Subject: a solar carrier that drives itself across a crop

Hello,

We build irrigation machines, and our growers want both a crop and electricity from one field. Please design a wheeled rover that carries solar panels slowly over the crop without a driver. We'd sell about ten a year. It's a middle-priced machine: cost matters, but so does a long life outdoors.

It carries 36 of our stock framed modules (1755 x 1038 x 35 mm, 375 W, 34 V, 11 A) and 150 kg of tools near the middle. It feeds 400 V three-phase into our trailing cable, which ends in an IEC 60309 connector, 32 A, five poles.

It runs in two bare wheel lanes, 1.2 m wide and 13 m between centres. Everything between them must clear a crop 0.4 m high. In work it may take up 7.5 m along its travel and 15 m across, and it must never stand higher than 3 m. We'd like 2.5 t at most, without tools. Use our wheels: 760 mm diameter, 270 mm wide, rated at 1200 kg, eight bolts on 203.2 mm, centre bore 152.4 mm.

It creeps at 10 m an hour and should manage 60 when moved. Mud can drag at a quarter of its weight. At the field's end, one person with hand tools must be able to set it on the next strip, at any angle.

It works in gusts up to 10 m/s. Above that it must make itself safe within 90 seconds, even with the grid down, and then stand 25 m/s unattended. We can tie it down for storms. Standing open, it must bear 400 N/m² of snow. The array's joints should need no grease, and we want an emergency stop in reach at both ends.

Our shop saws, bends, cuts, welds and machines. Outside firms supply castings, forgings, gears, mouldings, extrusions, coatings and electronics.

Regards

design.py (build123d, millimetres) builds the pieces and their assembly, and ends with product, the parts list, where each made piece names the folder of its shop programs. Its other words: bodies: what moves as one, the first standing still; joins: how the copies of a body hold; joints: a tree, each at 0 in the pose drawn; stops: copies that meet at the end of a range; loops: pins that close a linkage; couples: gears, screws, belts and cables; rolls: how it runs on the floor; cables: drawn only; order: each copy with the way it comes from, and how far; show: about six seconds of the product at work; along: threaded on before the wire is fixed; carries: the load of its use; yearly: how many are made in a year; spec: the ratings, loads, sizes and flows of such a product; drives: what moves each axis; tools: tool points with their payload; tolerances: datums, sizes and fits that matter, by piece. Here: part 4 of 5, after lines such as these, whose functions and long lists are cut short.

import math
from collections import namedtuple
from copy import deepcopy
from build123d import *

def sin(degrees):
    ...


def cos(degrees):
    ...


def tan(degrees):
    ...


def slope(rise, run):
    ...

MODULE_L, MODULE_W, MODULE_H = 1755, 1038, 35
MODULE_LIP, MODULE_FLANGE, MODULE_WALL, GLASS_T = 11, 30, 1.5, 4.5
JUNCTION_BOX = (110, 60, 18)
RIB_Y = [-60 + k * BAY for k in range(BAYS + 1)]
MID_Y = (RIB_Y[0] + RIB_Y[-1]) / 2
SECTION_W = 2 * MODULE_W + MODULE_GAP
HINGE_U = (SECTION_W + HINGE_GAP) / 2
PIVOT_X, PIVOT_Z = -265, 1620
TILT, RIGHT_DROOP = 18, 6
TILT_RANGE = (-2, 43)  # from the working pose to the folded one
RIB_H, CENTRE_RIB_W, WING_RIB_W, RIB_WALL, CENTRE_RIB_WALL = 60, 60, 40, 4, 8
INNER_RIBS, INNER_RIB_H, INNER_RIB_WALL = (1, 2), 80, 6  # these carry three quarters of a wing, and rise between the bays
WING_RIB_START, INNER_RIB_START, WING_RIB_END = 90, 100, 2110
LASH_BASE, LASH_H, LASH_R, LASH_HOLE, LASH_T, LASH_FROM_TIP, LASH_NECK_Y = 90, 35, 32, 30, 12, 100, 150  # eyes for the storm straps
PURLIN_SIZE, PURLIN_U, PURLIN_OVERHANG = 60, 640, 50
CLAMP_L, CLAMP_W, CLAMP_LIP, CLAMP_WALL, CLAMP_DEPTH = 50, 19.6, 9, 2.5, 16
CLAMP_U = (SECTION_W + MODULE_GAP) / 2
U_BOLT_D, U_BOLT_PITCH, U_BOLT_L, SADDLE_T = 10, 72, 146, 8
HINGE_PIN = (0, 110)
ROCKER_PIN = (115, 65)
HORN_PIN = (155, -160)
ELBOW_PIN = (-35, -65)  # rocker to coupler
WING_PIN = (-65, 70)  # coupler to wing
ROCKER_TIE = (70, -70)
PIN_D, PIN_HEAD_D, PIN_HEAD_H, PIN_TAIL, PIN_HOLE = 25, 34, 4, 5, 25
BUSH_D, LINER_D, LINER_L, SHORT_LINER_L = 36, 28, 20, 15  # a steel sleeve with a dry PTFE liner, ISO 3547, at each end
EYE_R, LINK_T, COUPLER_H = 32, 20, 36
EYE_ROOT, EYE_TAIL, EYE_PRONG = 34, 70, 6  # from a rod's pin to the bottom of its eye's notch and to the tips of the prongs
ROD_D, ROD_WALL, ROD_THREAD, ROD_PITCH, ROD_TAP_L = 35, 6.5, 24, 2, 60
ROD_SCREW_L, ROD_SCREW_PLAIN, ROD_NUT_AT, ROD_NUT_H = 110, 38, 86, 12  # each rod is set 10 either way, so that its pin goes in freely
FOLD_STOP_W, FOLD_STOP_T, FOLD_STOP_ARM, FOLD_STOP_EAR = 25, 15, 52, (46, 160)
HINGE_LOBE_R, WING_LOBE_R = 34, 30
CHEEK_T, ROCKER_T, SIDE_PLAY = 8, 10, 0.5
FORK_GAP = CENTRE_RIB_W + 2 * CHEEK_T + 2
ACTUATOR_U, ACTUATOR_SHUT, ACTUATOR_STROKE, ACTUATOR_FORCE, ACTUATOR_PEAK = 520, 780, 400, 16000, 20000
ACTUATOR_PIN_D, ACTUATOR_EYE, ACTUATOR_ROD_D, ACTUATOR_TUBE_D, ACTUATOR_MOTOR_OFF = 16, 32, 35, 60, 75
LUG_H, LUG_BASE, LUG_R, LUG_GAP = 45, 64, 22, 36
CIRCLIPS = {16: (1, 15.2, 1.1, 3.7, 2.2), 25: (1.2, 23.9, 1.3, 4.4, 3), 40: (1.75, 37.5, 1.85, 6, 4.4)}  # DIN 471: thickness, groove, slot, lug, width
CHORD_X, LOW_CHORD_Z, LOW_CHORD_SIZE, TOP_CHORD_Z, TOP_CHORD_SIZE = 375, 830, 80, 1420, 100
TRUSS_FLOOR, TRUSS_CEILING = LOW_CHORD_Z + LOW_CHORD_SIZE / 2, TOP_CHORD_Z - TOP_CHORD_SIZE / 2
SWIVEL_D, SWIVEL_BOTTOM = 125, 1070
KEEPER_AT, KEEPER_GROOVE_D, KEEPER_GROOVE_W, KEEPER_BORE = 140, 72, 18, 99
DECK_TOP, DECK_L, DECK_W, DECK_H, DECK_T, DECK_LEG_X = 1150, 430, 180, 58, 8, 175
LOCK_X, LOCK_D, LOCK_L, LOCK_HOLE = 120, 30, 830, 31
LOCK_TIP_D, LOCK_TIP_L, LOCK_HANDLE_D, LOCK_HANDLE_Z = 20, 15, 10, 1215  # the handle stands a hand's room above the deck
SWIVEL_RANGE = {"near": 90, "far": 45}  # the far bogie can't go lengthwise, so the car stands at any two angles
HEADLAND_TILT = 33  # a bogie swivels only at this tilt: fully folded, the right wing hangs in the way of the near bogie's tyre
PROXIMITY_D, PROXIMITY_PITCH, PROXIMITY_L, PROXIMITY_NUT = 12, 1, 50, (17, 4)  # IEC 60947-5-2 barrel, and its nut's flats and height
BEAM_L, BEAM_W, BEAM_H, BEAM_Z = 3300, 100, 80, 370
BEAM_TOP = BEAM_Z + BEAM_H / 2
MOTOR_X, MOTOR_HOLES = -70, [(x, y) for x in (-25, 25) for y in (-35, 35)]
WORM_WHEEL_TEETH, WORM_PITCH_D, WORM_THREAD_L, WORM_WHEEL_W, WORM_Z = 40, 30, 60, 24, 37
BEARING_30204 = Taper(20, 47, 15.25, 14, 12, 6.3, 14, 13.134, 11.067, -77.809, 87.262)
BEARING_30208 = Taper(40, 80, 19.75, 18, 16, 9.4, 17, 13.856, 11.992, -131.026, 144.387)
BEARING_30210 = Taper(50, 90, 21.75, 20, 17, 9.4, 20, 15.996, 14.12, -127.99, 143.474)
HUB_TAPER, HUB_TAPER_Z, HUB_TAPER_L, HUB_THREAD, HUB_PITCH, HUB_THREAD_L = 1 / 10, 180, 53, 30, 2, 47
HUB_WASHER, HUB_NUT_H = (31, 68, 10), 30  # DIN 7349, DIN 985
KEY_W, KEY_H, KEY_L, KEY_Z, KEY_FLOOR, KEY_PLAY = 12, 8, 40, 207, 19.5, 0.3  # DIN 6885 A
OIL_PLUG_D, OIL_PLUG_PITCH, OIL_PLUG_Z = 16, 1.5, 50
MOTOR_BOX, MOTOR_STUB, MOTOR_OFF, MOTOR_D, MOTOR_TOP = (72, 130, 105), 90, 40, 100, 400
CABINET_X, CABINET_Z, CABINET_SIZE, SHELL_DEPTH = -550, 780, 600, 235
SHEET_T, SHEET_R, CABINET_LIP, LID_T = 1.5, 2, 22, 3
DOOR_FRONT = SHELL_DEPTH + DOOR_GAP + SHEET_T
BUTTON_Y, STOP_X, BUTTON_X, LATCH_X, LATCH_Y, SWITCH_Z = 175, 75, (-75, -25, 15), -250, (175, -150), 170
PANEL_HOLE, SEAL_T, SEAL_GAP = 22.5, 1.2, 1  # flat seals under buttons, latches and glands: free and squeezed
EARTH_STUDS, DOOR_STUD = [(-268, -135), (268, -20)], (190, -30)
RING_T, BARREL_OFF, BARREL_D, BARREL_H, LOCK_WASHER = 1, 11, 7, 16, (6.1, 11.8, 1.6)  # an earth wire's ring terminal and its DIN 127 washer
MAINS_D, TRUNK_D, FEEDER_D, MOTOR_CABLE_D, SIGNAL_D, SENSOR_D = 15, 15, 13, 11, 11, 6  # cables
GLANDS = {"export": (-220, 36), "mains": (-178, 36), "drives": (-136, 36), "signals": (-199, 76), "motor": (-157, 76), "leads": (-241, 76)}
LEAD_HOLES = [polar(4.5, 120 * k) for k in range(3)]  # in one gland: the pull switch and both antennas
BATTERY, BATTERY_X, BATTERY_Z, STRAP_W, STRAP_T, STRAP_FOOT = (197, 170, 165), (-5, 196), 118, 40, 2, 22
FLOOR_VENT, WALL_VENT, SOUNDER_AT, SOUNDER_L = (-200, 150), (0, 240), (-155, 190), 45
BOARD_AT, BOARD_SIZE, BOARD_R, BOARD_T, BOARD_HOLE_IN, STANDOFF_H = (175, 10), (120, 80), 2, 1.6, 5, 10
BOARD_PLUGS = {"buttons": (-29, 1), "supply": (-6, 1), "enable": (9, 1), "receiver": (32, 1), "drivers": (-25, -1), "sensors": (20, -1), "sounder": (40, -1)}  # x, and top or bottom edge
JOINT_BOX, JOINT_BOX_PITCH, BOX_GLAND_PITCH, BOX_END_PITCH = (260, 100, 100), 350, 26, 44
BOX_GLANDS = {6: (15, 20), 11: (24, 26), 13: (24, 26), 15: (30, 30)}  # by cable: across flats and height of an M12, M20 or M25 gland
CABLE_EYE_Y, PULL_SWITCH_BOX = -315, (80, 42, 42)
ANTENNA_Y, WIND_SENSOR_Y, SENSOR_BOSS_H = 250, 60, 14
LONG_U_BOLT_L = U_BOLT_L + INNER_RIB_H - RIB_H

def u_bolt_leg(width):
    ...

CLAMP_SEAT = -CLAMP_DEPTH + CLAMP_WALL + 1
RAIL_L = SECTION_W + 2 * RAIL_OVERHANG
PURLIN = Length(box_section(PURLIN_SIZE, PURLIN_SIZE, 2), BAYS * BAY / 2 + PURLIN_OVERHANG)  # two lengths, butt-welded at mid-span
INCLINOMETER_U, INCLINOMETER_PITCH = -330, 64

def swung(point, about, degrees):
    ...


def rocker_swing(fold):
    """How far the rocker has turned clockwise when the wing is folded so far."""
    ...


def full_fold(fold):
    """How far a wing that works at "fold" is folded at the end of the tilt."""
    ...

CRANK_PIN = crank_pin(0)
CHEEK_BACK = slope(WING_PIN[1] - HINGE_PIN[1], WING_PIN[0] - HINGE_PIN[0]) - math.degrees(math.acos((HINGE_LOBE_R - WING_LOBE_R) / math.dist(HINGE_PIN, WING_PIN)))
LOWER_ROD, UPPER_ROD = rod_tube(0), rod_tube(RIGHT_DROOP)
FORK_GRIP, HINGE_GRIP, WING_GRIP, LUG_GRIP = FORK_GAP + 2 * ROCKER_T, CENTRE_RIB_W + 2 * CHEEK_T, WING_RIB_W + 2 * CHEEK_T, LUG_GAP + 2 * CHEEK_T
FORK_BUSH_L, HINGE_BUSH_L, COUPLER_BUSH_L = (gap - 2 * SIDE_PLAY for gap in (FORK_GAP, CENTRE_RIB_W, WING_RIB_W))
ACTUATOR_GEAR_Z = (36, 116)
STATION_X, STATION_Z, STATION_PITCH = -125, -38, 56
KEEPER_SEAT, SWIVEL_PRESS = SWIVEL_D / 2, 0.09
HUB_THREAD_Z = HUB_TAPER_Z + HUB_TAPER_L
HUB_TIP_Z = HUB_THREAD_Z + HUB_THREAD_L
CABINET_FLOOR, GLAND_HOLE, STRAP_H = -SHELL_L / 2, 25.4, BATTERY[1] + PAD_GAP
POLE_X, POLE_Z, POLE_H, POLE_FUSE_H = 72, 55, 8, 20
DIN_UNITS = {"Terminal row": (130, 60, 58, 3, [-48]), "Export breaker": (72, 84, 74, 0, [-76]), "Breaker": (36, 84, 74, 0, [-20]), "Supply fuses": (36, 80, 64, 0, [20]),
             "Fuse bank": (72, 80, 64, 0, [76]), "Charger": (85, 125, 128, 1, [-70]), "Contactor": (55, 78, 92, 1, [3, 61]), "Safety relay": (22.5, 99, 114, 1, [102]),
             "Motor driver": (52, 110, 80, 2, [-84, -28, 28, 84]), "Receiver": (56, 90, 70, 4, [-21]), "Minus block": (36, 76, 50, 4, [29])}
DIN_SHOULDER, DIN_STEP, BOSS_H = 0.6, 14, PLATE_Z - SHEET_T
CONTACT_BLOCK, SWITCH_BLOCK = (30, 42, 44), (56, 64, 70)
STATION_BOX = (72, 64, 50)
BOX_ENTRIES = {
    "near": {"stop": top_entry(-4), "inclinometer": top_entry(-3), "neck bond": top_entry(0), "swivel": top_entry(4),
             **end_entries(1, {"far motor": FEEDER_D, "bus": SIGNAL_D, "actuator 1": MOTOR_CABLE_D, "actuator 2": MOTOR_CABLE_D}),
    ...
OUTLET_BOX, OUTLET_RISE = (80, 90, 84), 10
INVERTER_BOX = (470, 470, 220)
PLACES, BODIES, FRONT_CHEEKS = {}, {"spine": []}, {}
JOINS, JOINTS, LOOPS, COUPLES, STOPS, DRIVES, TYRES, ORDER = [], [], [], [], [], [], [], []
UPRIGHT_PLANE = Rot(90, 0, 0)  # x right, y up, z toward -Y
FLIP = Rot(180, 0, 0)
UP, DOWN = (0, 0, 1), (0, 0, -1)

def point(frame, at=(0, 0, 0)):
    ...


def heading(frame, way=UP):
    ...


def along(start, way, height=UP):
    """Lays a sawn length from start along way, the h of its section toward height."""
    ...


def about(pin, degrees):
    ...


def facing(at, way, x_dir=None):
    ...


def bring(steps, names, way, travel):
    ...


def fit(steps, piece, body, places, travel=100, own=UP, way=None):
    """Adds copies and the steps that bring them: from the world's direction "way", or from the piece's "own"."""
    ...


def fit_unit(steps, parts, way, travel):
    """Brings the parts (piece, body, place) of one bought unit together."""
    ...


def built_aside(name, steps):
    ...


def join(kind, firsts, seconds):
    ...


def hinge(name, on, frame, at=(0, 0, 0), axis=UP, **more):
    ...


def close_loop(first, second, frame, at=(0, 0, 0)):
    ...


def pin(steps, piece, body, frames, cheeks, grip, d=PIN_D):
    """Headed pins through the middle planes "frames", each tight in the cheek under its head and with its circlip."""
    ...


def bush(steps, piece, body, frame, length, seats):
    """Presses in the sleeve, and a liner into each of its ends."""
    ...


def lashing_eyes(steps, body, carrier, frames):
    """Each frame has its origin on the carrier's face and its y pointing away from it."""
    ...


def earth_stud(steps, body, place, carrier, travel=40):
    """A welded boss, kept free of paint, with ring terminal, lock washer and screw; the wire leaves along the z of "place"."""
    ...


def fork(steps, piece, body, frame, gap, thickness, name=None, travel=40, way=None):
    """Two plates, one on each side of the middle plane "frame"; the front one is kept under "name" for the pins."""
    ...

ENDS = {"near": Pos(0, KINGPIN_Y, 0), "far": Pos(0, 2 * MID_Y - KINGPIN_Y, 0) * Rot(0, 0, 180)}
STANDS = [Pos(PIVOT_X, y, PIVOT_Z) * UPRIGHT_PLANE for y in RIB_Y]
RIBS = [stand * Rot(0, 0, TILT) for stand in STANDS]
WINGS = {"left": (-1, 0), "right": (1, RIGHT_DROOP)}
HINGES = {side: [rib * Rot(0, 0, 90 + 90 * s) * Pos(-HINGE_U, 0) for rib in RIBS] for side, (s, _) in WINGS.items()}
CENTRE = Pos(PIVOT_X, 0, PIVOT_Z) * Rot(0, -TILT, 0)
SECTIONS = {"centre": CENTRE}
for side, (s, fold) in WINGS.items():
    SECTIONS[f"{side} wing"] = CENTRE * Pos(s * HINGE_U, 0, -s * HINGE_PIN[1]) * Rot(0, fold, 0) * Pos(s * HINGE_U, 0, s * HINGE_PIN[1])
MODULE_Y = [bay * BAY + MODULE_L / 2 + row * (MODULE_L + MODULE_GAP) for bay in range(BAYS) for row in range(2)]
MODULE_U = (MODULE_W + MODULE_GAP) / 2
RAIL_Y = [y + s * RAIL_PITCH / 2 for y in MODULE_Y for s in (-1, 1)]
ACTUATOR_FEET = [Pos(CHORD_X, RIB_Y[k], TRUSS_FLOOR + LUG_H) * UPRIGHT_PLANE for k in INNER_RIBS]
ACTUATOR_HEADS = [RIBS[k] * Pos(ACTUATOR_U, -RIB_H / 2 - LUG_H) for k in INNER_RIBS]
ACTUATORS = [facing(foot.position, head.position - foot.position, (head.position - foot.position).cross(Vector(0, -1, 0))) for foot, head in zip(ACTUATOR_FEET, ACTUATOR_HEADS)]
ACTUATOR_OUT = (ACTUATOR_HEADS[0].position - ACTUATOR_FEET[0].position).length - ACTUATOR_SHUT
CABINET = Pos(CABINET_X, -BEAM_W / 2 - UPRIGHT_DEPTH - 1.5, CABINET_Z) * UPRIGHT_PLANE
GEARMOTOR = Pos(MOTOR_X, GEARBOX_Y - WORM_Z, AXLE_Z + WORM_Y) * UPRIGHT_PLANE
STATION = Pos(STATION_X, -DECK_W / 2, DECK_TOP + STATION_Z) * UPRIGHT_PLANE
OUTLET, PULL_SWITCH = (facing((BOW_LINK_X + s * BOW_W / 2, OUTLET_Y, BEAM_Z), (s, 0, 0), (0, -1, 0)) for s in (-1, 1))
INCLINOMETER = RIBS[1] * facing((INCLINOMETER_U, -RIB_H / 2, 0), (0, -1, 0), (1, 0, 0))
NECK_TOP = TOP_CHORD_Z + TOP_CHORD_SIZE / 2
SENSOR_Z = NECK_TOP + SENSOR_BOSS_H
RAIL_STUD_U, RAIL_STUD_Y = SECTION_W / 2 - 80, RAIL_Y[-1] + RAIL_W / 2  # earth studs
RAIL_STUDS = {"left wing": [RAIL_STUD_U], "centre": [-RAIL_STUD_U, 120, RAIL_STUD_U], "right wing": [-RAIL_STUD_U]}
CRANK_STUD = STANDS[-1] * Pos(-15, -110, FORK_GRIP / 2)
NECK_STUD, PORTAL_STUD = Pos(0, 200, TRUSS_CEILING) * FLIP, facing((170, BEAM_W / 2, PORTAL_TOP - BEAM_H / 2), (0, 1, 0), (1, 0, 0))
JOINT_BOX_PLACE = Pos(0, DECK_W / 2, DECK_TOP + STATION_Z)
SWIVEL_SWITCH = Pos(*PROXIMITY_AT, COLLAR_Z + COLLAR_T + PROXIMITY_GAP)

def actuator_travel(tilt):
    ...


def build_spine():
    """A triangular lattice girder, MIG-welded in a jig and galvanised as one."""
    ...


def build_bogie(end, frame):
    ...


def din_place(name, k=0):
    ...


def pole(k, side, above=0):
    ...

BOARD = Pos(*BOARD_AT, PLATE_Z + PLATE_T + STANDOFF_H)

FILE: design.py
# ---------------------------------------------------------------- array
def build_ladder(steps, body, ribs, rib_width):
    """Two purlins with the rails welded across them; the ribs are clamped on with U-bolts, at 15 N m for the purlins' thin walls."""
    frame, kind = SECTIONS[body], "Centre" if body == "centre" else "Wing"
    purlin_w = -(RIB_H + PURLIN_SIZE) / 2
    purlins = [fit(steps, "Purlin", body, [frame * along((s * PURLIN_U, y, purlin_w), (0, 1, 0)) for s in (-1, 1)]) for y in (MID_Y - PURLIN.length, MID_Y)]
    JOINS.extend([*halves, "weld"] for halves in zip(*purlins))
    rails = fit(steps, "Rail", body, [frame * along((-RAIL_L / 2, y, 0), (1, 0, 0)) for y in RAIL_Y])
    for rail, y in zip(rails, RAIL_Y):
        join("weld", [rail], purlins[y > MID_Y])
    for u in RAIL_STUDS[body]:
        earth_stud(steps, body, frame * facing((u, RAIL_STUD_Y, 0), (0, 1, 0), (1, 0, 0)), rails[-1:])
    nuts = fit(steps, "Rivet nut", body, [frame * Pos(u, y, RIB_H / 2) for y in RAIL_Y for u in (-CLAMP_U, 0, CLAMP_U)], 30)
    JOINS.extend([nut, rails[k // 3], "crimp"] for k, nut in enumerate(nuts))
    bring(steps, ribs, heading(frame), 400)
    crossings = [frame * Pos(s * PURLIN_U, y, 0) for y in RIB_Y for s in (-1, 1)]
    under = purlin_w - PURLIN_SIZE / 2 - SADDLE_T
    for k, y in enumerate(RIB_Y):
        piece, top = ("Long U-bolt", INNER_RIB_H - RIB_H / 2) if kind == "Wing" and k in INNER_RIBS else (f"{kind} U-bolt", RIB_H / 2)
        fit(steps, piece, body, [frame * Pos(s * PURLIN_U + t * U_BOLT_PITCH / 2, y, top) for s in (-1, 1) for t in (-1, 1)], 300)
    fit(steps, f"{kind} saddle", body, [at * Pos(0, 0, under) for at in crossings], 150, own=DOWN)
    fit(steps, "Lock nut M10", body, [at * Pos(s * U_BOLT_PITCH / 2, t * u_bolt_leg(rib_width), under) * FLIP for at in crossings for s in (-1, 1) for t in (-1, 1)], 150)


FULL_FOLD, FOLD_STOPS = {side: full_fold(fold) for side, (_, fold) in WINGS.items()}, {}


def build_centre():
    ribs = []
    for k, frame in enumerate(RIBS):
        steps = []
        rib = fit(steps, "Centre rib" if k in INNER_RIBS else "End centre rib", "centre", [frame * along((-SECTION_W / 2, 0, 0), (1, 0, 0), (0, 1, 0))])
        doublers = fork(steps, "Pivot doubler", "centre", frame, CENTRE_RIB_W, CHEEK_T)
        cheeks = {side: fork(steps, "Centre cheek", "centre", HINGES[side][k], CENTRE_RIB_W, CHEEK_T, f"{side} hinges") for side in WINGS}
        join("weld", rib, doublers + cheeks["left"] + cheeks["right"])
        for side in WINGS:
            edge = HINGES[side][k] * Pos(*HINGE_PIN) * Rot(0, 0, CHEEK_BACK - FULL_FOLD[side])
            stop = fit(steps, "Fold stop", "centre", [edge * along((HINGE_LOBE_R + FOLD_STOP_T / 2, FOLD_STOP_ARM, -CENTRE_RIB_W / 2), UP, (1, 0, 0))], 60, own=(0, 0, 1))
            join("weld", stop, cheeks[side])
            FOLD_STOPS.setdefault(side, stop[0])
        if k in INNER_RIBS:
            head = ACTUATOR_HEADS[INNER_RIBS.index(k)] * Rot(0, 0, 180)
            join("weld", rib, fork(steps, "Actuator lug", "centre", head, LUG_GAP, CHEEK_T, "actuator heads", 150, heading(head, (0, 1, 0))))
        bush(steps, "Fork bush", "centre", frame, FORK_BUSH_L, doublers)
        for side in WINGS:
            bush(steps, "Fork bush", "centre", HINGES[side][k] * Pos(*ROCKER_PIN), FORK_BUSH_L, cheeks[side])
        ribs.append(built_aside(f"centre rib {k + 1}", steps))
    steps = []
    build_ladder(steps, "centre", ribs, CENTRE_RIB_W)
    fit(steps, "Inclinometer", "centre", [INCLINOMETER], 150)
    fit(steps, "Cap screw M4x8", "centre", [INCLINOMETER * Pos(s * INCLINOMETER_PITCH / 2, 0, 4) for s in (-1, 1)], 150)
    return built_aside("centre", steps)


def build_wing(side):
    body, ribs, (s, fold) = f"{side} wing", [], WINGS[side]
    for k, hinge_frame in enumerate(HINGES[side]):
        frame, steps = hinge_frame * about(HINGE_PIN, -fold), []
        piece, start, rise = ("Inner wing rib", INNER_RIB_START, (INNER_RIB_H - RIB_H) / 2) if k in INNER_RIBS else ("Wing rib", WING_RIB_START, 0)
        rib = fit(steps, piece, body, [frame * along((-start, -s * rise, 0), (-1, 0, 0), (0, 1, 0))])
        if k in INNER_RIBS:
            lashing_eyes(steps, body, rib, [frame * Pos(LASH_FROM_TIP - WING_RIB_END, s * RIB_H / 2) * Rot(0, 0, 90 - 90 * s)])
        cheeks = fork(steps, "Wing cheek", body, frame, WING_RIB_W, CHEEK_T, body)
        join("weld", rib, cheeks)
        bush(steps, "Hinge bush", body, frame * Pos(*HINGE_PIN), HINGE_BUSH_L, cheeks)
        ribs.append(built_aside(f"{side} rib {k + 1}", steps))
    steps = []
    build_ladder(steps, body, ribs, WING_RIB_W)
    return built_aside(body, steps)


def lying(frame, start, end):
    """The frame of a link: its origin on one pin, its x toward the other."""
    return frame * Pos(*start) * Rot(0, 0, slope(end[1] - start[1], end[0] - start[0]))


def build_coupler(body, frame, elbow, wrist):
    steps = []
    bar = fit(steps, "Coupler", body, [lying(frame, elbow, wrist) * Pos(0, 0, -LINK_T / 2)])
    bush(steps, "Fork bush", body, frame * Pos(*elbow), FORK_BUSH_L, bar)
    bush(steps, "Coupler bush", body, frame * Pos(*wrist), COUPLER_BUSH_L, bar)
    return built_aside(body, steps)


def build_rod(piece, cut, body, frame, horn):
    """A tube with a welded eye at the horn, and at the crank an eye that screws in and is locked by its nut."""
    from_horn, from_crank, steps = lying(frame, horn, CRANK_PIN), lying(frame, CRANK_PIN, horn), []
    eye = fit(steps, "Adjusting eye", body, [from_crank * Pos(0, 0, -LINK_T / 2)])
    join("weld", eye, fit(steps, "Rod screw", body, [from_crank * facing((EYE_ROOT, 0, 0), (1, 0, 0))], 60))
    bush(steps, "Fork bush", body, from_crank, FORK_BUSH_L, eye)
    fit(steps, "Rod nut", body, [from_horn * facing((EYE_ROOT + cut.length + ROD_NUT_H, 0, 0), (-1, 0, 0))], 80)
    rod_end, steps = built_aside(f"{body} end", steps), []
    tube = fit(steps, piece, body, [from_horn * Pos(EYE_ROOT, 0, 0)])
    eye = fit(steps, "Rod eye", body, [from_horn * Pos(0, 0, -LINK_T / 2)], 60, own=(-1, 0, 0))
    join("weld", tube, eye)
    bush(steps, "Fork bush", body, from_horn, FORK_BUSH_L, eye)
    bring(steps, [rod_end], heading(from_horn, (1, 0, 0)), 80)
    return built_aside(body, steps)


def fit_wing(side):
    """Rods, wing, couplers and rockers: the fixed cranks fold the wing as the centre tilts."""
    s, fold = WINGS[side]
    frames, wing, folded = HINGES[side], f"{side} wing", round(FULL_FOLD[side] - fold, 2)
    swing = rocker_swing(fold)
    horn, elbow, wrist = swung(HORN_PIN, ROCKER_PIN, -swing), swung(ELBOW_PIN, ROCKER_PIN, -swing), swung(WING_PIN, HINGE_PIN, -fold)
    rods, couplers, rockers = [], [], []
    hinge(wing, "centre", frames[0], HINGE_PIN, DOWN, range=[-4, folded])
    for k, frame in enumerate(frames):
        rod, coupler, rocker = (f"{side} {name} {k + 1}" for name in ("rod", "coupler", "rocker"))
        rods.append(build_rod(*(("Upper rod", UPPER_ROD) if s > 0 else ("Lower rod", LOWER_ROD)), rod, frame, horn))
        couplers.append(build_coupler(coupler, frame, elbow, wrist))
        steps, turned_frame = [], frame * about(ROCKER_PIN, -swing)
        tie = fit(steps, "Rocker tie", rocker, [turned_frame * Pos(*ROCKER_TIE, 2 - FORK_GRIP / 2)])
        join("weld", tie, fork(steps, "Rocker plate", rocker, turned_frame, FORK_GAP, ROCKER_T, rocker))
        rockers.append(built_aside(rocker, steps))
        hinge(rocker, "centre", frame, ROCKER_PIN, DOWN)
        hinge(coupler, rocker, frame, elbow, DOWN)
        hinge(rod, rocker, frame, horn, DOWN)
        close_loop(coupler, wing, frame, wrist)
        close_loop(rod, "spine", frame, CRANK_PIN)
    group, away = build_wing(side), heading(frames[0], (0, -1, 0))
    STOPS.append({"joint": wing, "at": folded, "between": [FRONT_CHEEKS[wing][0], FOLD_STOPS[side]]})
    bring(ORDER, rods, away if s > 0 else heading(frames[0], (-1, 0, 0)), 400 if s > 0 else 1400)
    pin(ORDER, "Fork pin", "spine", [frame * Pos(*CRANK_PIN) for frame in frames], FRONT_CHEEKS["cranks"], FORK_GRIP)
    bring(ORDER, [group], heading(SECTIONS[wing], (s, 0, 0)), 400)
    pin(ORDER, "Hinge pin", "centre", [frame * Pos(*HINGE_PIN) for frame in frames], FRONT_CHEEKS[f"{side} hinges"], HINGE_GRIP)
    bring(ORDER, couplers, heading(frames[0], (1, -3, 0)), 400)
    pin(ORDER, "Wing pin", wing, [frame * Pos(*wrist) for frame in frames], FRONT_CHEEKS[wing], WING_GRIP)
    bring(ORDER, rockers, away, 400)
    for k, frame in enumerate(frames):
        rocker = f"{side} rocker {k + 1}"
        pin(ORDER, "Fork pin", rocker, [frame * Pos(*at) for at in (ROCKER_PIN, horn, elbow)], 3 * FRONT_CHEEKS[rocker], FORK_GRIP)


def fit_modules(body):
    frame = SECTIONS[body] * Pos(0, 0, RIB_H / 2)
    modules = {(s, row): fit_unit(ORDER, [(piece, body, frame * Pos(s * MODULE_U, y, 0)) for piece in ("Module frame", "Module glass", "Module cells")], heading(frame), 300)[0]
               for row, y in enumerate(MODULE_Y) for s in (-1, 1)}
    seats = {u: [frame * Pos(u, y, MODULE_H) for y in RAIL_Y] for u in (-CLAMP_U, 0, CLAMP_U)}
    lengthwise = lambda s: along((0, s * CLAMP_L / 2, 0), (0, -s, 0))
    middle = fit(ORDER, "Mid clamp", body, [seat * lengthwise(1) for seat in seats[0]], 60)
    for s in (-1, 1):
        for clamps in (middle, fit(ORDER, "End clamp", body, [seat * lengthwise(s) for seat in seats[s * CLAMP_U]], 60)):
            JOINS.extend([clamp, modules[s, k // 2], "clamp"] for k, clamp in enumerate(clamps))  # no clip: a screw with a locking patch draws each down
    fit(ORDER, "Clamp screw", body, [seat * Pos(0, 0, CLAMP_SEAT) for row in seats.values() for seat in row], 60)


def build_car():
    bogies = {end: build_bogie(end, frame) for end, frame in ENDS.items()}
    spine, heads = build_spine()
    centre = build_centre()
    ORDER.append({"put": [bogie for bogie, _ in bogies.values()]})
    bring(ORDER, [spine], UP, 700)
    for end, frame in ENDS.items():
        (_, collar), (_, peg) = bogies[end], heads[end]
        fit(ORDER, "Keeper bolt", "spine", [frame * facing((KEEPER_SEAT, 0, SWIVEL_BOTTOM + KEEPER_AT), (1, 0, 0))], 60)
        locks = {}
        for side, s in (("left", -1), ("right", 1)):
            name, steps = f"{end} {side} lock", []
            locks[name] = fit(steps, "Lock pin", name, [frame * Pos(s * LOCK_X, 0, BEAM_TOP)])[0]
            join("press", [locks[name]], fit(steps, "Lock handle", name, [frame * Pos(s * LOCK_X, 0, LOCK_HANDLE_Z) * UPRIGHT_PLANE]))
            bring(ORDER, [built_aside(name, steps)], UP, 1200)
            JOINTS.append({"name": name, "type": "slide", "on": "spine", "moves": name, "at": point(frame, (s * LOCK_X, 0, DECK_TOP)), "axis": UP, "range": [0, LOCK_L], "loose": True})
        # On the headland the array is folded as far as HEADLAND_TILT and one bogie's pins are drawn; that bogie stands still while the other drives the car round its kingpin.
        # The board ends that swing by the antennas' heading, 2 degrees short of the peg, which is a stop for the hand.
        # The bogie is then jacked up on its pad, turned back by hand and pinned. No tyre is dragged sideways, and no pin is in while the car swings.
        hinge(f"{end} swivel", "spine", frame, (0, 0, SWIVEL_BOTTOM), moves=f"{end} bogie", range=[0, SWIVEL_RANGE[end]], after={"tilt": HEADLAND_TILT}, holds_by=[locks[name], collar])
        STOPS.extend({"joint": f"{end} swivel", "at": at, "between": [collar, peg]} for at in (0, SWIVEL_RANGE[end]))
        station = frame * STATION
        fit_unit(ORDER, [("Stop station box", "spine", station), ("Stop station head", "spine", station * Pos(0, 0, STATION_BOX[2]))], heading(station), 400)
        fit(ORDER, "Cap screw M4x55", "spine", [station * Pos(s * STATION_PITCH / 2, 0, STATION_BOX[2]) for s in (-1, 1)], 400)
        fit(ORDER, "Joint box" if end == "near" else "Far joint box", "spine", [frame * JOINT_BOX_PLACE], 150, own=(0, 1, 0))
        fit(ORDER, "Cap screw M4x12", "spine", [frame * JOINT_BOX_PLACE * facing((s * JOINT_BOX_PITCH / 2, 5, 0), (0, 1, 0)) for s in (-1, 1)], 100)
        fit(ORDER, "Antenna", "spine", [frame * Pos(0, ANTENNA_Y, SENSOR_Z)], 60)
    fit(ORDER, "Wind sensor", "spine", [ENDS["far"] * Pos(0, WIND_SENSOR_Y, SENSOR_Z)], 60)

    hinge("tilt", "spine", STANDS[0], moves="centre", range=list(TILT_RANGE))
    for k, (frame, foot, head) in enumerate(zip(ACTUATORS, ACTUATOR_FEET, ACTUATOR_HEADS), 1):
        case, rod = f"actuator {k} case", f"actuator {k}"
        by = fit_unit(ORDER, [("Actuator case", case, frame), ("Actuator rod", rod, frame * Pos(0, 0, ACTUATOR_OUT))], heading(frame), 1200)
        hinge(case, "spine", foot)
        JOINTS.append({"name": rod, "type": "slide", "on": case, "moves": rod, "at": point(frame), "axis": heading(frame), "range": [actuator_travel(tilt) for tilt in TILT_RANGE]})
        close_loop(rod, "centre", head)  # with the pins' friction, folding asks 3.6 kN of each in still air and at most 13.6 kN at 11 m/s
        DRIVES.append({"joint": rod, "by": by, "rated": ACTUATOR_FORCE, "peak": ACTUATOR_PEAK, "speed": 5, "brake": True})
    pin(ORDER, "Actuator pin", "spine", ACTUATOR_FEET, FRONT_CHEEKS["actuator feet"], LUG_GRIP, ACTUATOR_PIN_D)
    bring(ORDER, [centre], heading(CENTRE), 900)
    pin(ORDER, "Fork pin", "spine", STANDS, FRONT_CHEEKS["cranks"], FORK_GRIP)
    pin(ORDER, "Actuator pin", "centre", ACTUATOR_HEADS, FRONT_CHEEKS["actuator heads"], LUG_GRIP, ACTUATOR_PIN_D)
    for side in WINGS:
        fit_wing(side)
    for body in SECTIONS:
        fit_modules(body)


build_car()


# ================================================================ cables
GREY, RUBBER, EARTH = "light grey rubber", "black rubber", "green and yellow"
WORLD = Location()
CABLES = []


def on(body, frame, *corners):
    """Corners (x, y, z) of a cable's way in that frame; a fourth number is the radius of the bend."""
    return [(body, Vector(point(frame, corner[:3])), *corner[3:]) for corner in corners]


def cable(d, finish, *runs):
    """Lays a cable along its corners, which are rounded to 3.5 diameters unless they say more."""
    corners = [corner for run in runs for corner in run]
    legs = [b[1] - a[1] for a, b in zip(corners, corners[1:])]
    through = [(corners[0][0], corners[0][1], legs[0])]
    for (body, at, *radius), before, after in zip(corners[1:], legs, legs[1:]):
        cut = max(radius + [3.5 * d]) * tan(before.get_angle(after) / 2)
        through += [(body, at - before.normalized() * cut, before), (body, at + after.normalized() * cut, after)] if cut > 1 else [(body, at, after)]
    through.append((corners[-1][0], corners[-1][1], legs[-1]))
    CABLES.append({"d": d, "finish": finish, "through": [[body, [round(v, 2) for v in at], [round(v, 4) for v in way.normalized()]] for body, at, way in through]})


# ---------------------------------------------------------------- strings
SOLAR_D, LEAD_U, LEAD_W = 6, MODULE_U - JUNCTION_BOX[0] / 2, RIB_H / 2 + MODULE_H - MODULE_WALL - GLASS_T - JUNCTION_BOX[2] / 2
STRING_U, UNDER_RAILS, ON_CHORD = LEAD_U - 55, -RIB_H / 2 - 5, NECK_TOP + 4


def box_gland(end, name, run=70):
    """A corner in front of a joint box's gland, and the gland's mouth."""
    at, way, d = BOX_ENTRIES[end][name]
    return [point(JOINT_BOX_PLACE, Vector(at) + Vector(way) * (BOX_GLANDS[d][1] + out)) for out in (run, 0)]


def module_lead(s, y, way, run, w):
    """Out of a module's box and down to the level w."""
    return [(s * LEAD_U, y + 15 * way, LEAD_W), (s * STRING_U, y + 15 * way, LEAD_W), (s * STRING_U, y + run * way, w)]


def lay_string(body, first_lead):
    """Twelve modules in series, up one column and down the other; both leads cross each hinge along its axis."""
    frame, last = SECTIONS[body], MODULE_Y[-1]
    cable(SOLAR_D, RUBBER, on(body, frame, *module_lead(-1, MODULE_Y[0], -1, 90, 15), *reversed(module_lead(1, MODULE_Y[0], -1, 90, 15))))
    for k, s in enumerate((-1, 1), first_lead):
        for front, back in zip(MODULE_Y, MODULE_Y[1:]):
            cable(SOLAR_D, RUBBER, on(body, frame, *module_lead(s, front, 1, 250, UNDER_RAILS), *reversed(module_lead(s, back, -1, 250, UNDER_RAILS))))
        beside, out_y, in_y = 7 * (k - 2.5), last + 90 + 4 * s, last + 340 + 4 * s
        runs = [on(body, frame, *module_lead(s, last, 1, out_y - last if body != "centre" else in_y - last - 30, 0))]
        if body != "centre":
            side = WINGS[body.split()[0]][0]
            runs += [on(body, frame, (-side * HINGE_U + 4 * s, out_y, 0), (-side * HINGE_U + 4 * s, out_y, -side * HINGE_PIN[1])),
                     on("centre", CENTRE, (side * HINGE_U + 4 * s, in_y, -side * HINGE_PIN[1]), (side * HINGE_U + 4 * s, in_y, 0))]
        cable(SOLAR_D, RUBBER, *runs, on("centre", CENTRE, (beside, in_y - 30 * (body == "centre"), 0)),
              on("spine", WORLD, (PIVOT_X + beside * cos(TILT), last - 50, PIVOT_Z + beside * sin(TILT)), (beside, last - 50, ON_CHORD)),
              on("spine", ENDS["far"], (-beside, 600, ON_CHORD), (110 - beside, 480, ON_CHORD), (110 - beside, 280, 1330), *box_gland("far", f"string {k}")))


# ---------------------------------------------------------------- along the spine, and over the swivels
CHORD_FACE = CHORD_X + LOW_CHORD_SIZE / 2
UNDER_BEAM = BEAM_Z - BEAM_H / 2 - 25
TERMINALS = point(din_place("Terminal row"))
TERMINAL_W = TERMINALS[2] + 20
MOTOR_SOCKET = point(GEARMOTOR, (-MOTOR_D / 2 - 30, MOTOR_TOP - 90, MOTOR_OFF))


def to_chord(end, name, level):
    """From the end of a joint box to the outer face of the right chord."""
    _, (s, _, _), d = BOX_ENTRIES[end][name]
    (x, y, z), mouth = box_gland(end, name)
    edge = s * (CHORD_FACE + d / 2 + 1)
    return on("spine", ENDS[end], mouth, (x + s * max(z - DECK_TOP - STATION_Z, 0) * 2, y, z), (edge, y + 60, TRUSS_FLOOR + 60), (edge, y + 220, level))


def into_box(end, name):
    """Up behind the collar's sweep and into the end of a joint box."""
    (x, y, z), mouth = box_gland(end, name)
    x += math.copysign(max(z - DECK_TOP - STATION_Z, 0) * 2, x)
    return on("spine", ENDS[end], (x / 2, y + 130, 900, 80), (x, y, 980), (x, y, z), mouth)


def over_swivel(end, k):
    """The loop beside the portal that gives slack for a quarter turn."""
    y = BEAM_W / 2 + 22 + 18 * k
    return on(f"{end} bogie", ENDS[end], (-110, y, 620, 150), (200, y, 450, 110), (330, y, 620, 150), (330, y, 700))


def under_beam(start, k):
    x, y, _ = start
    return [(x, y, UNDER_BEAM), (x, BEAM_W / 2 + 22 + 18 * k, UNDER_BEAM), (x, BEAM_W / 2 + 22 + 18 * k, 620)]


def through_gland(name, beside=(0, 0)):
    """From the terminal row down through its gland."""
    x, z = (a + b for a, b in zip(GLANDS[name], beside))
    inside = [(x, TERMINALS[1] - DIN_UNITS["Terminal row"][1] / 2, TERMINAL_W)]
    if z != TERMINAL_W:
        inside += [(x, TERMINALS[1] - 55, TERMINAL_W), (x, CABINET_FLOOR + 40, z)]
    return on("near bogie", ENDS["near"] * CABINET, *inside), point(CABINET, (x, CABINET_FLOOR, z))


def lay_antennas():
    """Two coaxial leads, each in one length from its antenna to its socket on the receiver."""
    edge, level = CHORD_FACE + SENSOR_D / 2 + 1, TRUSS_FLOOR - 64
    down = [(-43, ANTENNA_Y, SENSOR_Z + 7), (-80, ANTENNA_Y, SENSOR_Z + 7), (-80, ANTENNA_Y, 1100)]
    ways = [on("spine", ENDS["near"], *down, (-40, 320, 900)),
            on("spine", ENDS["far"], *down, (-edge, 330, TRUSS_FLOOR + 60), (-edge, 500, level)) + on("spine", ENDS["near"], (edge, 500, level), (edge, 330, TRUSS_FLOOR + 60), (200, 300, 940))]
    for k, (way, beside) in enumerate(zip(ways, LEAD_HOLES[1:])):
        (x, z), socket = (a + b for a, b in zip(GLANDS["leads"], beside)), terminal("Receiver", 14 * k - 20, -1, 30)
        inside = on("near bogie", ENDS["near"] * CABINET, socket, (socket[0], LOW_DUCT - 8 * k, socket[2]), (x, LOW_DUCT - 8 * k, z))
        gland = point(CABINET, (x, CABINET_FLOOR, z))
        cable(SENSOR_D, RUBBER, inside, on("near bogie", ENDS["near"], *under_beam(gland, 2 + k)), over_swivel("near", 2 + k), reversed(way))

def lay_spine():
    near, far = ENDS["near"], ENDS["far"]
    for k, (name, d) in enumerate((("drives", TRUNK_D), ("signals", SIGNAL_D))):
        inside, gland = through_gland(name)
        cable(d, GREY, inside, on("near bogie", near, *under_beam(gland, k)), over_swivel("near", k), into_box("near", name))
    inside, (x, y, _) = through_gland("motor")
    cable(MOTOR_CABLE_D, RUBBER, inside, on("near bogie", near, (x, y, UNDER_BEAM), (-205, y, UNDER_BEAM), (-205, *MOTOR_SOCKET[1:]), MOTOR_SOCKET))
    inside, (x, y, _) = through_gland("export")
    socket = point(OUTLET, (0, OUTLET_RISE - OUTLET_BOX[1] / 2, 48))
    cable(MAINS_D, RUBBER, inside, on("near bogie", near, (x, y, 290), (x, -280, 290), (socket[0] - 150, -280, 270), (*socket[:2], 260), socket))
    inside, (x, y, _) = through_gland("leads", LEAD_HOLES[0])
    socket, low = point(PULL_SWITCH, (0, PULL_SWITCH_BOX[1] / 2, PULL_SWITCH_BOX[2] / 2)), UNDER_BEAM + 12
    cable(SENSOR_D, RUBBER, inside, on("near bogie", near, (x, y, low), (x, -255, low), (socket[0] - 70, -255, low), (*socket[:2], low - 20), socket))
    inside, gland = through_gland("mains")
    edge = CHORD_FACE + MAINS_D / 2 + 1
    cable(MAINS_D, GREY, inside, on("near bogie", near, *under_beam(gland, 4)), over_swivel("near", 4),
          on("spine", near, (0, 330, 960), (0, 350, 1060), (edge, 385, 960), (edge, 560, TRUSS_FLOOR + 5)), reversed(to_chord("far", "mains", TRUSS_FLOOR + 5)))
    for k, (name, x) in enumerate((("dc", -120), ("ac", 0))):
        start = point(CABINET, (x, -INVERTER_BOX[1] / 2, 130))
        cable(MAINS_D, GREY, on("far bogie", far, start, *under_beam(start, k)), over_swivel("far", k), into_box("far", name))
    cable(MOTOR_CABLE_D, GREY, on("far bogie", far, MOTOR_SOCKET, (-205, *MOTOR_SOCKET[1:]), (-205, BEAM_W / 2 + 58, 620)), over_swivel("far", 2), into_box("far", "motor"))

    coil = on("spine", near, *reversed(box_gland("near", "far motor", 140)), (330, -110, 1020, 80), (290, -115, 650, 105), (520, -115, 650, 105),
              (500, -100, 950, 80), (CHORD_FACE + 22, 150, TRUSS_FLOOR - 12, 200), (CHORD_FACE + 8, 400, TRUSS_FLOOR - 12))
    cable(FEEDER_D, GREY, coil, reversed(to_chord("far", "far motor", TRUSS_FLOOR - 12)))
    cable(SIGNAL_D, GREY, to_chord("near", "bus", TRUSS_FLOOR - 26), reversed(to_chord("far", "bus", TRUSS_FLOOR - 26)))
    for k, frame in enumerate(ACTUATORS):
        level, plug = TRUSS_FLOOR - 52 + 13 * k, (ACTUATOR_MOTOR_OFF + 15, 0, ACTUATOR_GEAR_Z[0] - 14)
        cable(MOTOR_CABLE_D, GREY, to_chord("near", f"actuator {k + 1}", level),
              on("spine", WORLD, (CHORD_FACE + MOTOR_CABLE_D / 2 + 1, frame.position.Y - 400, level)), on(f"actuator {k + 1} case", frame, (*plug[:2], -100), plug))
    for end, frame in ENDS.items():
        x, y, z = point(STATION, (-25, STATION_BOX[1] / 2, STATION_BOX[2] / 2))
        above, mouth = box_gland(end, "stop", 50)
        cable(SENSOR_D, RUBBER, on("spine", frame, (x, y, z), (x, y, DECK_TOP + 35), (-200, -60, DECK_TOP + 35), (-200, 90, above[2]), above, mouth))
    cable(SENSOR_D, RUBBER, on("spine", far, (-42, WIND_SENSOR_Y, SENSOR_Z + 8), (-70, WIND_SENSOR_Y, SENSOR_Z + 8), (-70, WIND_SENSOR_Y, 1340), *box_gland("far", "wind")))
    cable(SENSOR_D, RUBBER, on("spine", near, *reversed(box_gland("near", "inclinometer")), (-100, 280, 1330), (-100, 450, ON_CHORD), (-20, 570, ON_CHORD)),
          on("spine", WORLD, (-20, RIB_Y[1] - 420, ON_CHORD), (PIVOT_X, RIB_Y[1] - 420, PIVOT_Z)),
          on("centre", CENTRE, (0, RIB_Y[1] - 150, 0), (INCLINOMETER_U, RIB_Y[1] - 150, -RIB_H / 2 - 14), (INCLINOMETER_U, RIB_Y[1] - 18, -RIB_H / 2 - 14)))
    (x, y, z), (above, mouth), past_deck = point(SWIVEL_SWITCH, (0, 0, PROXIMITY_L)), box_gland("near", "swivel", 50), DECK_L / 2 + 25
    cable(SENSOR_D, RUBBER, on("spine", near, (x, y, z), (x, y, z + 28), (past_deck, -60, z + 28), (past_deck, -60, DECK_TOP + 35), (200, 90, above[2]), above, mouth))


# ---------------------------------------------------------------- earth
BOND_D, STUD_H = 6, BOSS_H + BARREL_H


def lay_bonds():
    """No bush carries fault current: a 6 mm2 wire bridges the wings' hinges, the tilt and both swivels."""
    green, y = f"{EARTH} rubber", RAIL_STUD_Y + STUD_H
    for side, (s, _) in WINGS.items():
        body = f"{side} wing"
        cable(BOND_D, green, on(body, SECTIONS[body], (-s * RAIL_STUD_U, y, 0), (-s * RAIL_STUD_U, y + 40, 0), (-s * HINGE_U, y + 40, 0), (-s * HINGE_U, y + 40, -s * HINGE_PIN[1])),
              on("centre", CENTRE, (s * HINGE_U, y + 260, -s * HINGE_PIN[1]), (s * HINGE_U, y + 260, 0), (s * RAIL_STUD_U, y + 260, 0), (s * RAIL_STUD_U, y, 0)))
    u, (x, stud_y, z) = RAIL_STUDS["centre"][1], point(CRANK_STUD, (0, 0, STUD_H))
    cable(BOND_D, green, on("centre", CENTRE, (u, y, 0), (u, y + 50, 0), (0, y + 50, 0)), on("spine", WORLD, (PIVOT_X, y + 280, PIVOT_Z), (x, y + 280, z), (x, stud_y, z)))
    for end, frame in ENDS.items():
        x, y, z = point(NECK_STUD, (0, 0, STUD_H))
        cable(BOND_D, green, on("spine", frame, (x, y, z), (x, y, z - 50), *box_gland(end, "neck bond")))
        x, y, z = point(PORTAL_STUD, (0, 0, STUD_H))
        cable(BOND_D, green, on(f"{end} bogie", frame, (x, y, z), (x, y + 110, z)), into_box(end, "bogie bond"))


# ---------------------------------------------------------------- in the cabinet
LOW_DUCT, MID_DUCT, TOP_DUCT, LEFT_DUCT = -75, 97, 278, -250


def terminal(name, x, edge, w, k=0):
    """A terminal on the top (1) or bottom (-1) of a unit, w above the mounting plate."""
    return point(din_place(name, k), (x, edge * DIN_UNITS[name][1] / 2, w))


def board_plug(name):
    x, edge = BOARD_PLUGS[name]
    return point(BOARD, (x, edge * BOARD_SIZE[1] / 2, BOARD_T + 2))


def wire(d, colour, *corners):
    cable(d, f"{colour} rubber", on("near bogie", ENDS["near"] * CABINET, *corners))


def ducted(d, colour, start, duct, end):
    wire(d, colour, start, (start[0], duct, start[2]), (end[0], duct, end[2]), end)


def lay_cabinet():
    switch = lambda x, edge, z: (-CABINET_SIZE / 2 + x, BUTTON_Y + edge * SWITCH_BLOCK[1] / 2, SWITCH_Z + z)
    ducted(8, "black", pole(0, 1), LOW_DUCT, pole(1, -1))
    ducted(8, "red", pole(0, -1, POLE_FUSE_H), LOW_DUCT + 10, switch(60, -1, 18))
    ducted(8, "red", switch(60, 1, 18), TOP_DUCT + 8, terminal("Contactor", -15, 1, 46, 1))
    ducted(8, "red", terminal("Contactor", 0, -1, 46, 1), MID_DUCT + 20, terminal("Contactor", 0, -1, 46))
    ducted(8, "red", terminal("Contactor", -15, 1, 28), TOP_DUCT - 8, terminal("Fuse bank", 0, 1, 28))
    ducted(6, "red", switch(60, 1, 4), TOP_DUCT, terminal("Supply fuses", -10, 1, 28))
    minus, block = pole(1, 1), terminal("Minus block", 0, -1, 20)
    wire(8, "black", minus, (minus[0], LOW_DUCT, minus[2]), (minus[0], LOW_DUCT, block[2]), (block[0], LOW_DUCT, block[2]), block)
    grid, fed = terminal("Terminal row", -55, 1, 28), terminal("Export breaker", 0, -1, 30)
    wire(8, "grey", grid, (grid[0], LOW_DUCT, grid[2]), (LEFT_DUCT, LOW_DUCT, 110), (LEFT_DUCT, MID_DUCT, 110), (fed[0], MID_DUCT, fed[2]), fed)
    ducted(8, "grey", terminal("Export breaker", 0, 1, 30), TOP_DUCT, switch(30, 1, 5))
    ducted(8, "grey", terminal("Terminal row", -42, 1, 28), LOW_DUCT, switch(30, -1, 0))
    ducted(5, "brown", switch(30, 1, -15), TOP_DUCT - 10, terminal("Breaker", 0, 1, 30))
    ducted(5, "brown", terminal("Breaker", 0, -1, 36), MID_DUCT + 10, terminal("Charger", -25, -1, 60))
    ducted(6, "red", terminal("Charger", -25, 1, 14), TOP_DUCT, terminal("Supply fuses", 10, 1, 14))
    ducted(6, "black", terminal("Charger", 25, -1, 10), MID_DUCT, terminal("Minus block", 12, 1, 10))
    ducted(4, "black", terminal("Supply fuses", 12, -1, 8), MID_DUCT + 24, terminal("Minus block", 12, 1, 24))
    for k in range(len(DIN_UNITS["Motor driver"][4])):
        ducted(6, "red", terminal("Fuse bank", 18 * k - 27, -1, 34 - 8 * k), MID_DUCT + 12, terminal("Motor driver", -12, 1, 34 - 8 * k, k))
        ducted(6, "black", terminal("Minus block", -12 + 12 * (k % 2), 1, 24 - 14 * (k // 2)), MID_DUCT - 8, terminal("Motor driver", 12, 1, 34 - 8 * k, k))
        end = terminal("Motor driver", 0, -1, 12, k)
        if k < 2:
            wire(7, "grey", (end[0], grid[1], end[2]), end)
        else:
            ducted(7, "grey", terminal("Terminal row", 12 * k, 1, 6 * k), LOW_DUCT, terminal("Motor driver", 0, -1, 6 * k, k))
        if k:
            ducted(3.5, "violet", terminal("Motor driver", 18, -1, 36, k - 1), LOW_DUCT + 14, terminal("Motor driver", -12, -1, 36, k))
    ducted(3.5, "violet", terminal("Motor driver", 18, -1, 36, 3), LOW_DUCT + 14, board_plug("drivers"))
    ducted(5, "grey", terminal("Terminal row", 5, 1, 22), LOW_DUCT - 10, board_plug("sensors"))
    for x, load in ((-12, board_plug("supply")), (-4, terminal("Receiver", -15, 1, 30)), (4, terminal("Safety relay", -6, -1, 34))):
        ducted(4, "blue", terminal("Supply fuses", x, -1, 30), MID_DUCT + x, load)
    ducted(3, "blue", board_plug("enable"), MID_DUCT - 20, terminal("Safety relay", 8, -1, 14))
    stops, relay = terminal("Terminal row", 55, 1, 28), terminal("Safety relay", 6, -1, 60)
    wire(5, "yellow", stops, (stops[0], LOW_DUCT + 24, stops[2]), (255, LOW_DUCT + 24, relay[2]), (255, MID_DUCT, relay[2]), (relay[0], MID_DUCT, relay[2]), relay)
    for k in range(2):
        ducted(4, "blue", terminal("Safety relay", 6 - 12 * k, 1, 20), TOP_DUCT - 8 * k, terminal("Contactor", 15, 1, 20, k))
    ducted(4, "violet", board_plug("receiver"), MID_DUCT - 28, terminal("Receiver", 15, 1, 14))
    ducted(3, "blue", (SOUNDER_AT[0], CABINET_FLOOR - LID_T - SEAL_GAP + SOUNDER_L, SOUNDER_AT[1]), LOW_DUCT - 14, board_plug("sounder"))
    back = DOOR_FRONT - SHEET_T - CONTACT_BLOCK[2] + 12
    for x, target in ((STOP_X, terminal("Safety relay", 0, -1, 50)), (BUTTON_X[1], board_plug("buttons"))):
        cable(5, "grey rubber", on("door", ENDS["near"] * CABINET, (x, BUTTON_Y - CONTACT_BLOCK[1] / 2, back), (x, 60 + x / 5, back), (240, 60 + x / 5, back), (240, 0, back)),
              on("near bogie", ENDS["near"] * CABINET, (265, -60, 150), (265, MID_DUCT, 150), (target[0], MID_DUCT, 150), (target[0], MID_DUCT, target[2]), target))
    earth, (left, right), head = terminal("Terminal row", -62, -1, 8), EARTH_STUDS, SHEET_T + STUD_H
    wire(4, EARTH, earth, (earth[0], earth[1] - 25, earth[2]), (left[0], earth[1] - 25, 45), (*left, 45), (*left, head))
    cable(4, f"{EARTH} rubber", on("door", ENDS["near"] * CABINET, (*DOOR_STUD, DOOR_FRONT - head), (*DOOR_STUD, back - 10), (225, DOOR_STUD[1], back - 10), (225, -85, back - 10)),
          on("near bogie", ENDS["near"] * CABINET, (right[0], -95, 120), (*right, 90), (*right, head)))


for first_lead, section in enumerate(("left wing", "centre", "right wing")):
    lay_string(section, 2 * first_lead)
lay_spine()
lay_antennas()
lay_bonds()
lay_cabinet()

# ================================================================ the pieces
S235, S355, BRONZE = "mild steel S235", "structural steel S355", "phosphor bronze"
BLACK, GALVANISED, ZINC = "black paint", "#d5d9dc galvanised steel", "zinc steel"


def made(material, finish, *names, **more):
    return {name: {"folder": name.lower().replace(" ", "_"), "material": material, "finish": finish, **more} for name in names}


def bought(name, material, finish, grams, *threads, **more):
    return {"bought": name, "material": material, "finish": finish, "grams": grams, **({"threads": list(threads)} if threads else {}), **more}


def thread(male, d, pitch, start, end):
    return {"male": male, "d": d, "pitch": pitch, "from": list(start), "to": list(end)}


def taper_bearing(number, size, cup_grams, cone_grams):
    name = f"taper roller bearing {number}, {size.bore} x {size.outside} x {size.width}"
    return {f"Bearing {number} {part}": bought(name, "bearing steel 100Cr6", "ground steel", grams) for part, grams in (("cup", cup_grams), ("cone", cone_grams))}


def u_bolt_entry(width, grams, length=U_BOLT_L):
    legs = [thread(True, U_BOLT_D, 1.5, (0, y, 40 - length), (0, y, -length)) for y in (-u_bolt_leg(width), u_bolt_leg(width))]
    return bought(f"square U-bolt M10, {width + 2} x {length}, grade 8.8", "zinc steel", ZINC, grams, *legs)


def rod_entry(name, cut):
    return made(S355, BLACK, name, threads=[thread(False, ROD_THREAD, ROD_PITCH, (cut.length, 0, 0), (cut.length - ROD_TAP_L, 0, 0))])


PAYLOAD = 150  # kg of tools under the spine
MODULES = len(PLACES["Module frame"])
SHOW_TURNS = -90
MODULE = "framed solar module 375 W, 34 V 11 A, 120 half cells, 1755 x 1038 x 35"
WHEEL = "implement wheel: tyre 10.0/75-15.3 with tractor lugs on rim 9.00 x 15.3, 8 holes on 203.2, 1200 kg"
GEARMOTOR_NAME = "worm gear motor 24 V 350 W 18 A, 10:1, 150 rpm, 17.8 N m, two 18 mm shafts, Hall encoder, IP65"
ACTUATOR = f"electric linear actuator 24 V 12.5 A, {ACTUATOR_FORCE} N, 5 mm/s, stroke {ACTUATOR_STROKE}, self-locking, Hall feedback, end switches, IP66"
STOP_BUTTON, STOP_STATION = "emergency stop operator 22 mm, 40 mm head, twist release", "emergency stop station, 2 NC, IP66"
MAIN_SWITCH_NAME, OUTLET_NAME = "main switch operator 22 mm, red and yellow, lockable", "wall-mounted appliance inlet IEC 60309 400 V 32 A, 5 poles, with cap, IP67"
DOOR_HINGE, LATCH, GLAND = "weld-on flag hinge 12 x 60", "quarter-turn cam latch 22 mm, cam 41", "cable gland M25 x 1.5, cable {} to {} mm, nylon, IP68"
NECK_THREAD, BLOCK_THREAD = thread(True, 22, 1.5, (0, 0, 0), (0, 0, -12)), thread(False, 22, 1.5, (0, 0, 0), (0, 0, 12))
STUD = thread(True, 12, 1.75, (0, 0, 0), (0, 0, -12))

PIECES = {
    **made(S355, GALVANISED, "Low chord", "Top chord", "Neck plate", "Centre cheek", "Wing cheek", "Rocker plate", "Rocker tie", "Coupler", "Pivot doubler", "Actuator lug", "Rafter",
           "Fold stop", "Lock guide", "Cross member"),
    **made(S235, GALVANISED, "Diagonal", "Brace", "End brace", "Short drive shaft", "Long drive shaft", "Bulkhead", "Tool plate"),
    **made(S355, BLACK, "Purlin", "Centre rib", "End centre rib", "Wing rib", "Inner wing rib", "Rod eye", "Crank plate", "Stand leg", "Leg shoe", "Head leg", "Neck", "Swivel housing", "Stop peg",
           "Beam", "Bow bar", "Bow arm", "Bow link", "Portal post", "Portal bar", "King post", "Strut", "Stop collar", "Spindle", "Lock plate", "Head deck", "Gearbox mount", "Motor mount",
           "Centre saddle", "Wing saddle", "Hub flange", "Far stop collar", "Lashing eye", "Jack pad"),
    **rod_entry("Lower rod", LOWER_ROD), **rod_entry("Upper rod", UPPER_ROD),
    **made(S355, ZINC, "Rod screw", threads=[thread(True, ROD_THREAD, ROD_PITCH, (0, 0, ROD_SCREW_L), (0, 0, ROD_SCREW_PLAIN))]),
    **made(S235, BLACK, "Rail", "Strut block", "Coupling socket", "Upright", "Beam cap"),
    **made("alloy steel 42CrMo4", "chrome", "Fork pin", "Hinge pin", "Wing pin"),
    **made("alloy steel 42CrMo4", ZINC, "Actuator pin", "Lock pin"),
    **made("steel C45", ZINC, "Fork bush", "Hinge bush", "Coupler bush"),
    **made(BRONZE, "bronze", "Lower swivel bush", "Upper swivel bush"),
    **made("cast iron", BLACK, "Gearbox housing", "Gearbox cover"),
    **made("case-hardening steel 16MnCr5", "ground steel", "Worm", "Pinion shaft", "Output gear"),
    **made("alloy steel 42CrMo4", "ground steel", "Hub shaft", threads=[thread(True, HUB_THREAD, HUB_PITCH, (0, 0, HUB_TIP_Z), (0, 0, HUB_THREAD_Z + 3 * HUB_PITCH))]),
    **made(S355, "steel", "Hub spacer"),
    **made(S355, ZINC, "Blind cap", "Seal cap", "Hub cap", "Shaft coupling", "Sliding coupling", "Adjusting eye"),
    **made("PA12", "black plastic", "Shaft guard"),
    **made("steel DC01", "#e9ebea paint", "Cabinet shell", "Cabinet roof", "Cabinet floor", "Cabinet door"),
    **made(S235, "#e9ebea paint", "Battery stop"),
    **made("galvanised steel DX51D", ZINC, "Mounting plate"),
    **made(S235, ZINC, "Battery strap"),
    **made("foam", "black foam", "Door gasket"),
    **made("FR4", "green", "Controller board"),
    "Module frame": bought(MODULE, "aluminium", "black anodised aluminium", 2700),
    "Module glass": bought(MODULE, "glass", "#b9bcc6 plastic", 16000),
    "Module cells": bought(MODULE, "silicon", "#4b5068 plastic", 800),
    "End clamp": bought("solar module end clamp, clip for a 35 mm frame, 50 long, M8", "aluminium 6063-T6", "aluminium", 30),
    "Mid clamp": bought("solar module middle clamp with stainless earthing pins, clip for a 20 mm gap, 50 long, M8", "aluminium 6063-T6", "aluminium", 24),
    "Rim": bought(WHEEL, "steel", BLACK, 15000),
    "Tyre": bought(WHEEL, "rubber", "#38383a rubber", 21000),
    "Gearmotor": bought(GEARMOTOR_NAME, "aluminium", BLACK, 9500, *[thread(False, 8, 1.25, (x, y, -WORM_Z), (x, y, 16 - WORM_Z)) for x, y in MOTOR_HOLES]),
    "Gearmotor shaft": bought(GEARMOTOR_NAME, "steel", "ground steel", 600),
    "Actuator case": bought(ACTUATOR, "aluminium", BLACK, 8000),
    "Actuator rod": bought(ACTUATOR, "stainless steel", "chrome", 2500),
    **taper_bearing(30204, BEARING_30204, 40, 80), **taper_bearing(30208, BEARING_30208, 139, 281), **taper_bearing(30210, BEARING_30210, 178, 362),
    # 1000 N m at the wheel puts about 360 MPa on its flanks; this bronze bears 520
    "Worm wheel": bought("throated worm wheel, module 2.5, 40 teeth, for a single-start right-hand worm of 30, CuSn12Ni, hexagon bore 22", BRONZE, "bronze", 1570),
    **{name: bought(f"wrapped composite bush {PIN_D} x {LINER_D} x {length}", "mild steel strip with sintered bronze and PTFE lining", "tin-plated steel", grams)
       for name, length, grams in (("Liner", LINER_L, 18.7), ("Short liner", SHORT_LINER_L, 14))},
    "Support ring": bought("support ring DIN 988 S 20 x 28 x 2, hardened", "spring steel", "steel", 4.7),
    "Hub key": bought(f"parallel key DIN 6885 A {KEY_W} x {KEY_H} x {KEY_L}", "steel C45", "steel", 28),
    "Hub washer": bought("heavy washer DIN 7349 M30, 31 x 68 x 10", "zinc steel", "blackened steel", 226),
    "Hub nut": bought("lock nut DIN 985 M30 x 2", "zinc steel", "blackened steel", 220, thread(False, HUB_THREAD, HUB_PITCH, (0, 0, 0), (0, 0, HUB_NUT_H))),
    "Rod nut": {"bought": "ISO4035 M24x2", "finish": ZINC},
    "Washer M5": {"bought": "ISO7089 M5", "finish": ZINC},
    "Hub seal": bought("rotary shaft seal 50 x 72 x 8, type AS, fkm", "rubber FKM", "black rubber", 37),
    "Input seal": bought("rotary shaft seal 20 x 35 x 7, type AS, fkm", "rubber FKM", "black rubber", 8),
    "Hub shim": bought("shim ring DIN 988 70 x 90 x 0.5", "spring steel", "steel", 10),
    "Cup shim": bought("shim ring DIN 988 37 x 47 x 0.5", "spring steel", "steel", 2.5),
    "Drain plug": bought("taper screw plug DIN 906 M16 x 1.5", "zinc steel", ZINC, 13, thread(True, OIL_PLUG_D, OIL_PLUG_PITCH, (0, 0, 0), (0, 0, -10))),
    "Breather": bought("gearbox breather with filter, taper thread M16 x 1.5", "brass", "brass", 35, thread(True, OIL_PLUG_D, OIL_PLUG_PITCH, (0, 0, 0), (0, 0, -8))),
    **{f"Circlip {d}": bought(f"shaft circlip DIN 471 {d} x {t}, groove {groove} x {slot}", "stainless spring steel 301", "stainless steel", grams, flexible=True)
       for (d, (t, groove, slot, _, _)), grams in zip(CIRCLIPS.items(), (0.7, 1.8, 6))},
    "Cross pin": bought("spring pin ISO 8752 6 x 40", "stainless spring steel 301", "stainless steel", 6),
    "Lock handle": bought("spring pin ISO 8752 10 x 90", "stainless spring steel 301", "stainless steel", 36),
    "Dowel": {"bought": "ISO2338 8x20"},
    "Rivet nut": bought("blind rivet nut M8, flat head, sheet 0.5-3, steel", "zinc steel", ZINC, 6.7, thread(False, 8, 1.25, (0, 0, -8.5), (0, 0, -16.5))),
    "Centre U-bolt": u_bolt_entry(CENTRE_RIB_W, 225), "Wing U-bolt": u_bolt_entry(WING_RIB_W, 213), "Long U-bolt": u_bolt_entry(WING_RIB_W, 238, LONG_U_BOLT_L),
    **{f"Nut M{d}": {"bought": f"ISO4032 M{d}", "finish": ZINC} for d in (3, 5, 12)},
    "Lock nut M10": {"bought": "ISO7040 M10", "finish": ZINC},
    "Clamp screw": {"bought": "ISO4762 M8x40", "finish": "stainless steel"},
    "Wheel bolt": {"bought": "ISO4017 M14x25", "finish": ZINC},
    "Keeper bolt": {"bought": "ISO4017 M16x25", "finish": ZINC},
    **{name: {"bought": ("ISO4017 " if name.startswith("Bolt") else "ISO4762 ") + name.split()[-1], "finish": ZINC} for name in PLACES if name.startswith(("Bolt M", "Cap screw M"))},
    "Inverter": bought("string inverter 15 kW, 3 x 600 V dc in with isolator and surge protection, 400 V 22 A out with anti-islanding relay, IP65", "aluminium", "light grey paint", 28000),
    "Battery": bought("sealed lead-acid battery 12 V 40 Ah", "ABS", "dark grey plastic", 13000,
                      *[thread(False, 6, 1, (x, BATTERY[1] + POLE_H, POLE_Z), (x, BATTERY[1], POLE_Z)) for x in (-POLE_X, POLE_X)]),
    "Battery fuse": bought("battery terminal fuse 58 V 80 A, M6, with cover", "PA6", "red plastic", 40, thread(True, 6, 1, (0, 0, 0), (0, 0, -7))),
    "Battery pad": bought("self-adhesive foam tape 40 x 6", "foam", "black foam", 5),
    "Weld nut": bought("hexagon weld nut DIN 929 M4", "mild steel S235", ZINC, 1.2, thread(False, 4, 0.7, (0, 0, 0), (0, 0, 3.5))),
    "DIN rail": bought("top-hat rail TS 35 x 7.5, 230 long", "zinc steel", ZINC, 80),
    "Short DIN rail": bought("top-hat rail TS 35 x 7.5, 100 long", "zinc steel", ZINC, 35),
    "Terminal row": bought("DIN rail terminal blocks with earth and end stops: 9 two-tier of 6 mm2 41 A at 8.2, 8 three-tier of 2.5 mm2 at 5.2", "PA6", "grey plastic", 420),
    "Minus block": bought("DIN rail distribution block 125 A, 35 mm2 in, 6 x 16 mm2 out", "PA6", "blue plastic", 150),
    "Export breaker": bought("DIN rail circuit breaker with residual current trip, 4 poles, 400 V B25, type B", "PA6", "white plastic", 450),
    "Breaker": bought("DIN rail circuit breaker with residual current trip 230 V B6", "PA6", "white plastic", 220),
    "Fuse bank": bought("DIN rail fuse holders on a 100 A busbar, 24 V: 2 x 32 A slow, 2 x 20 A slow", "PA6", "grey plastic", 240),
    "Supply fuses": bought("DIN rail fuse terminals with minus terminals, 24 V: 25 A, 3 x 2 A", "PA6", "grey plastic", 100),
    "Charger": bought("DIN rail battery charger 230 V to 27.6 V 480 W", "aluminium", "aluminium", 1500),
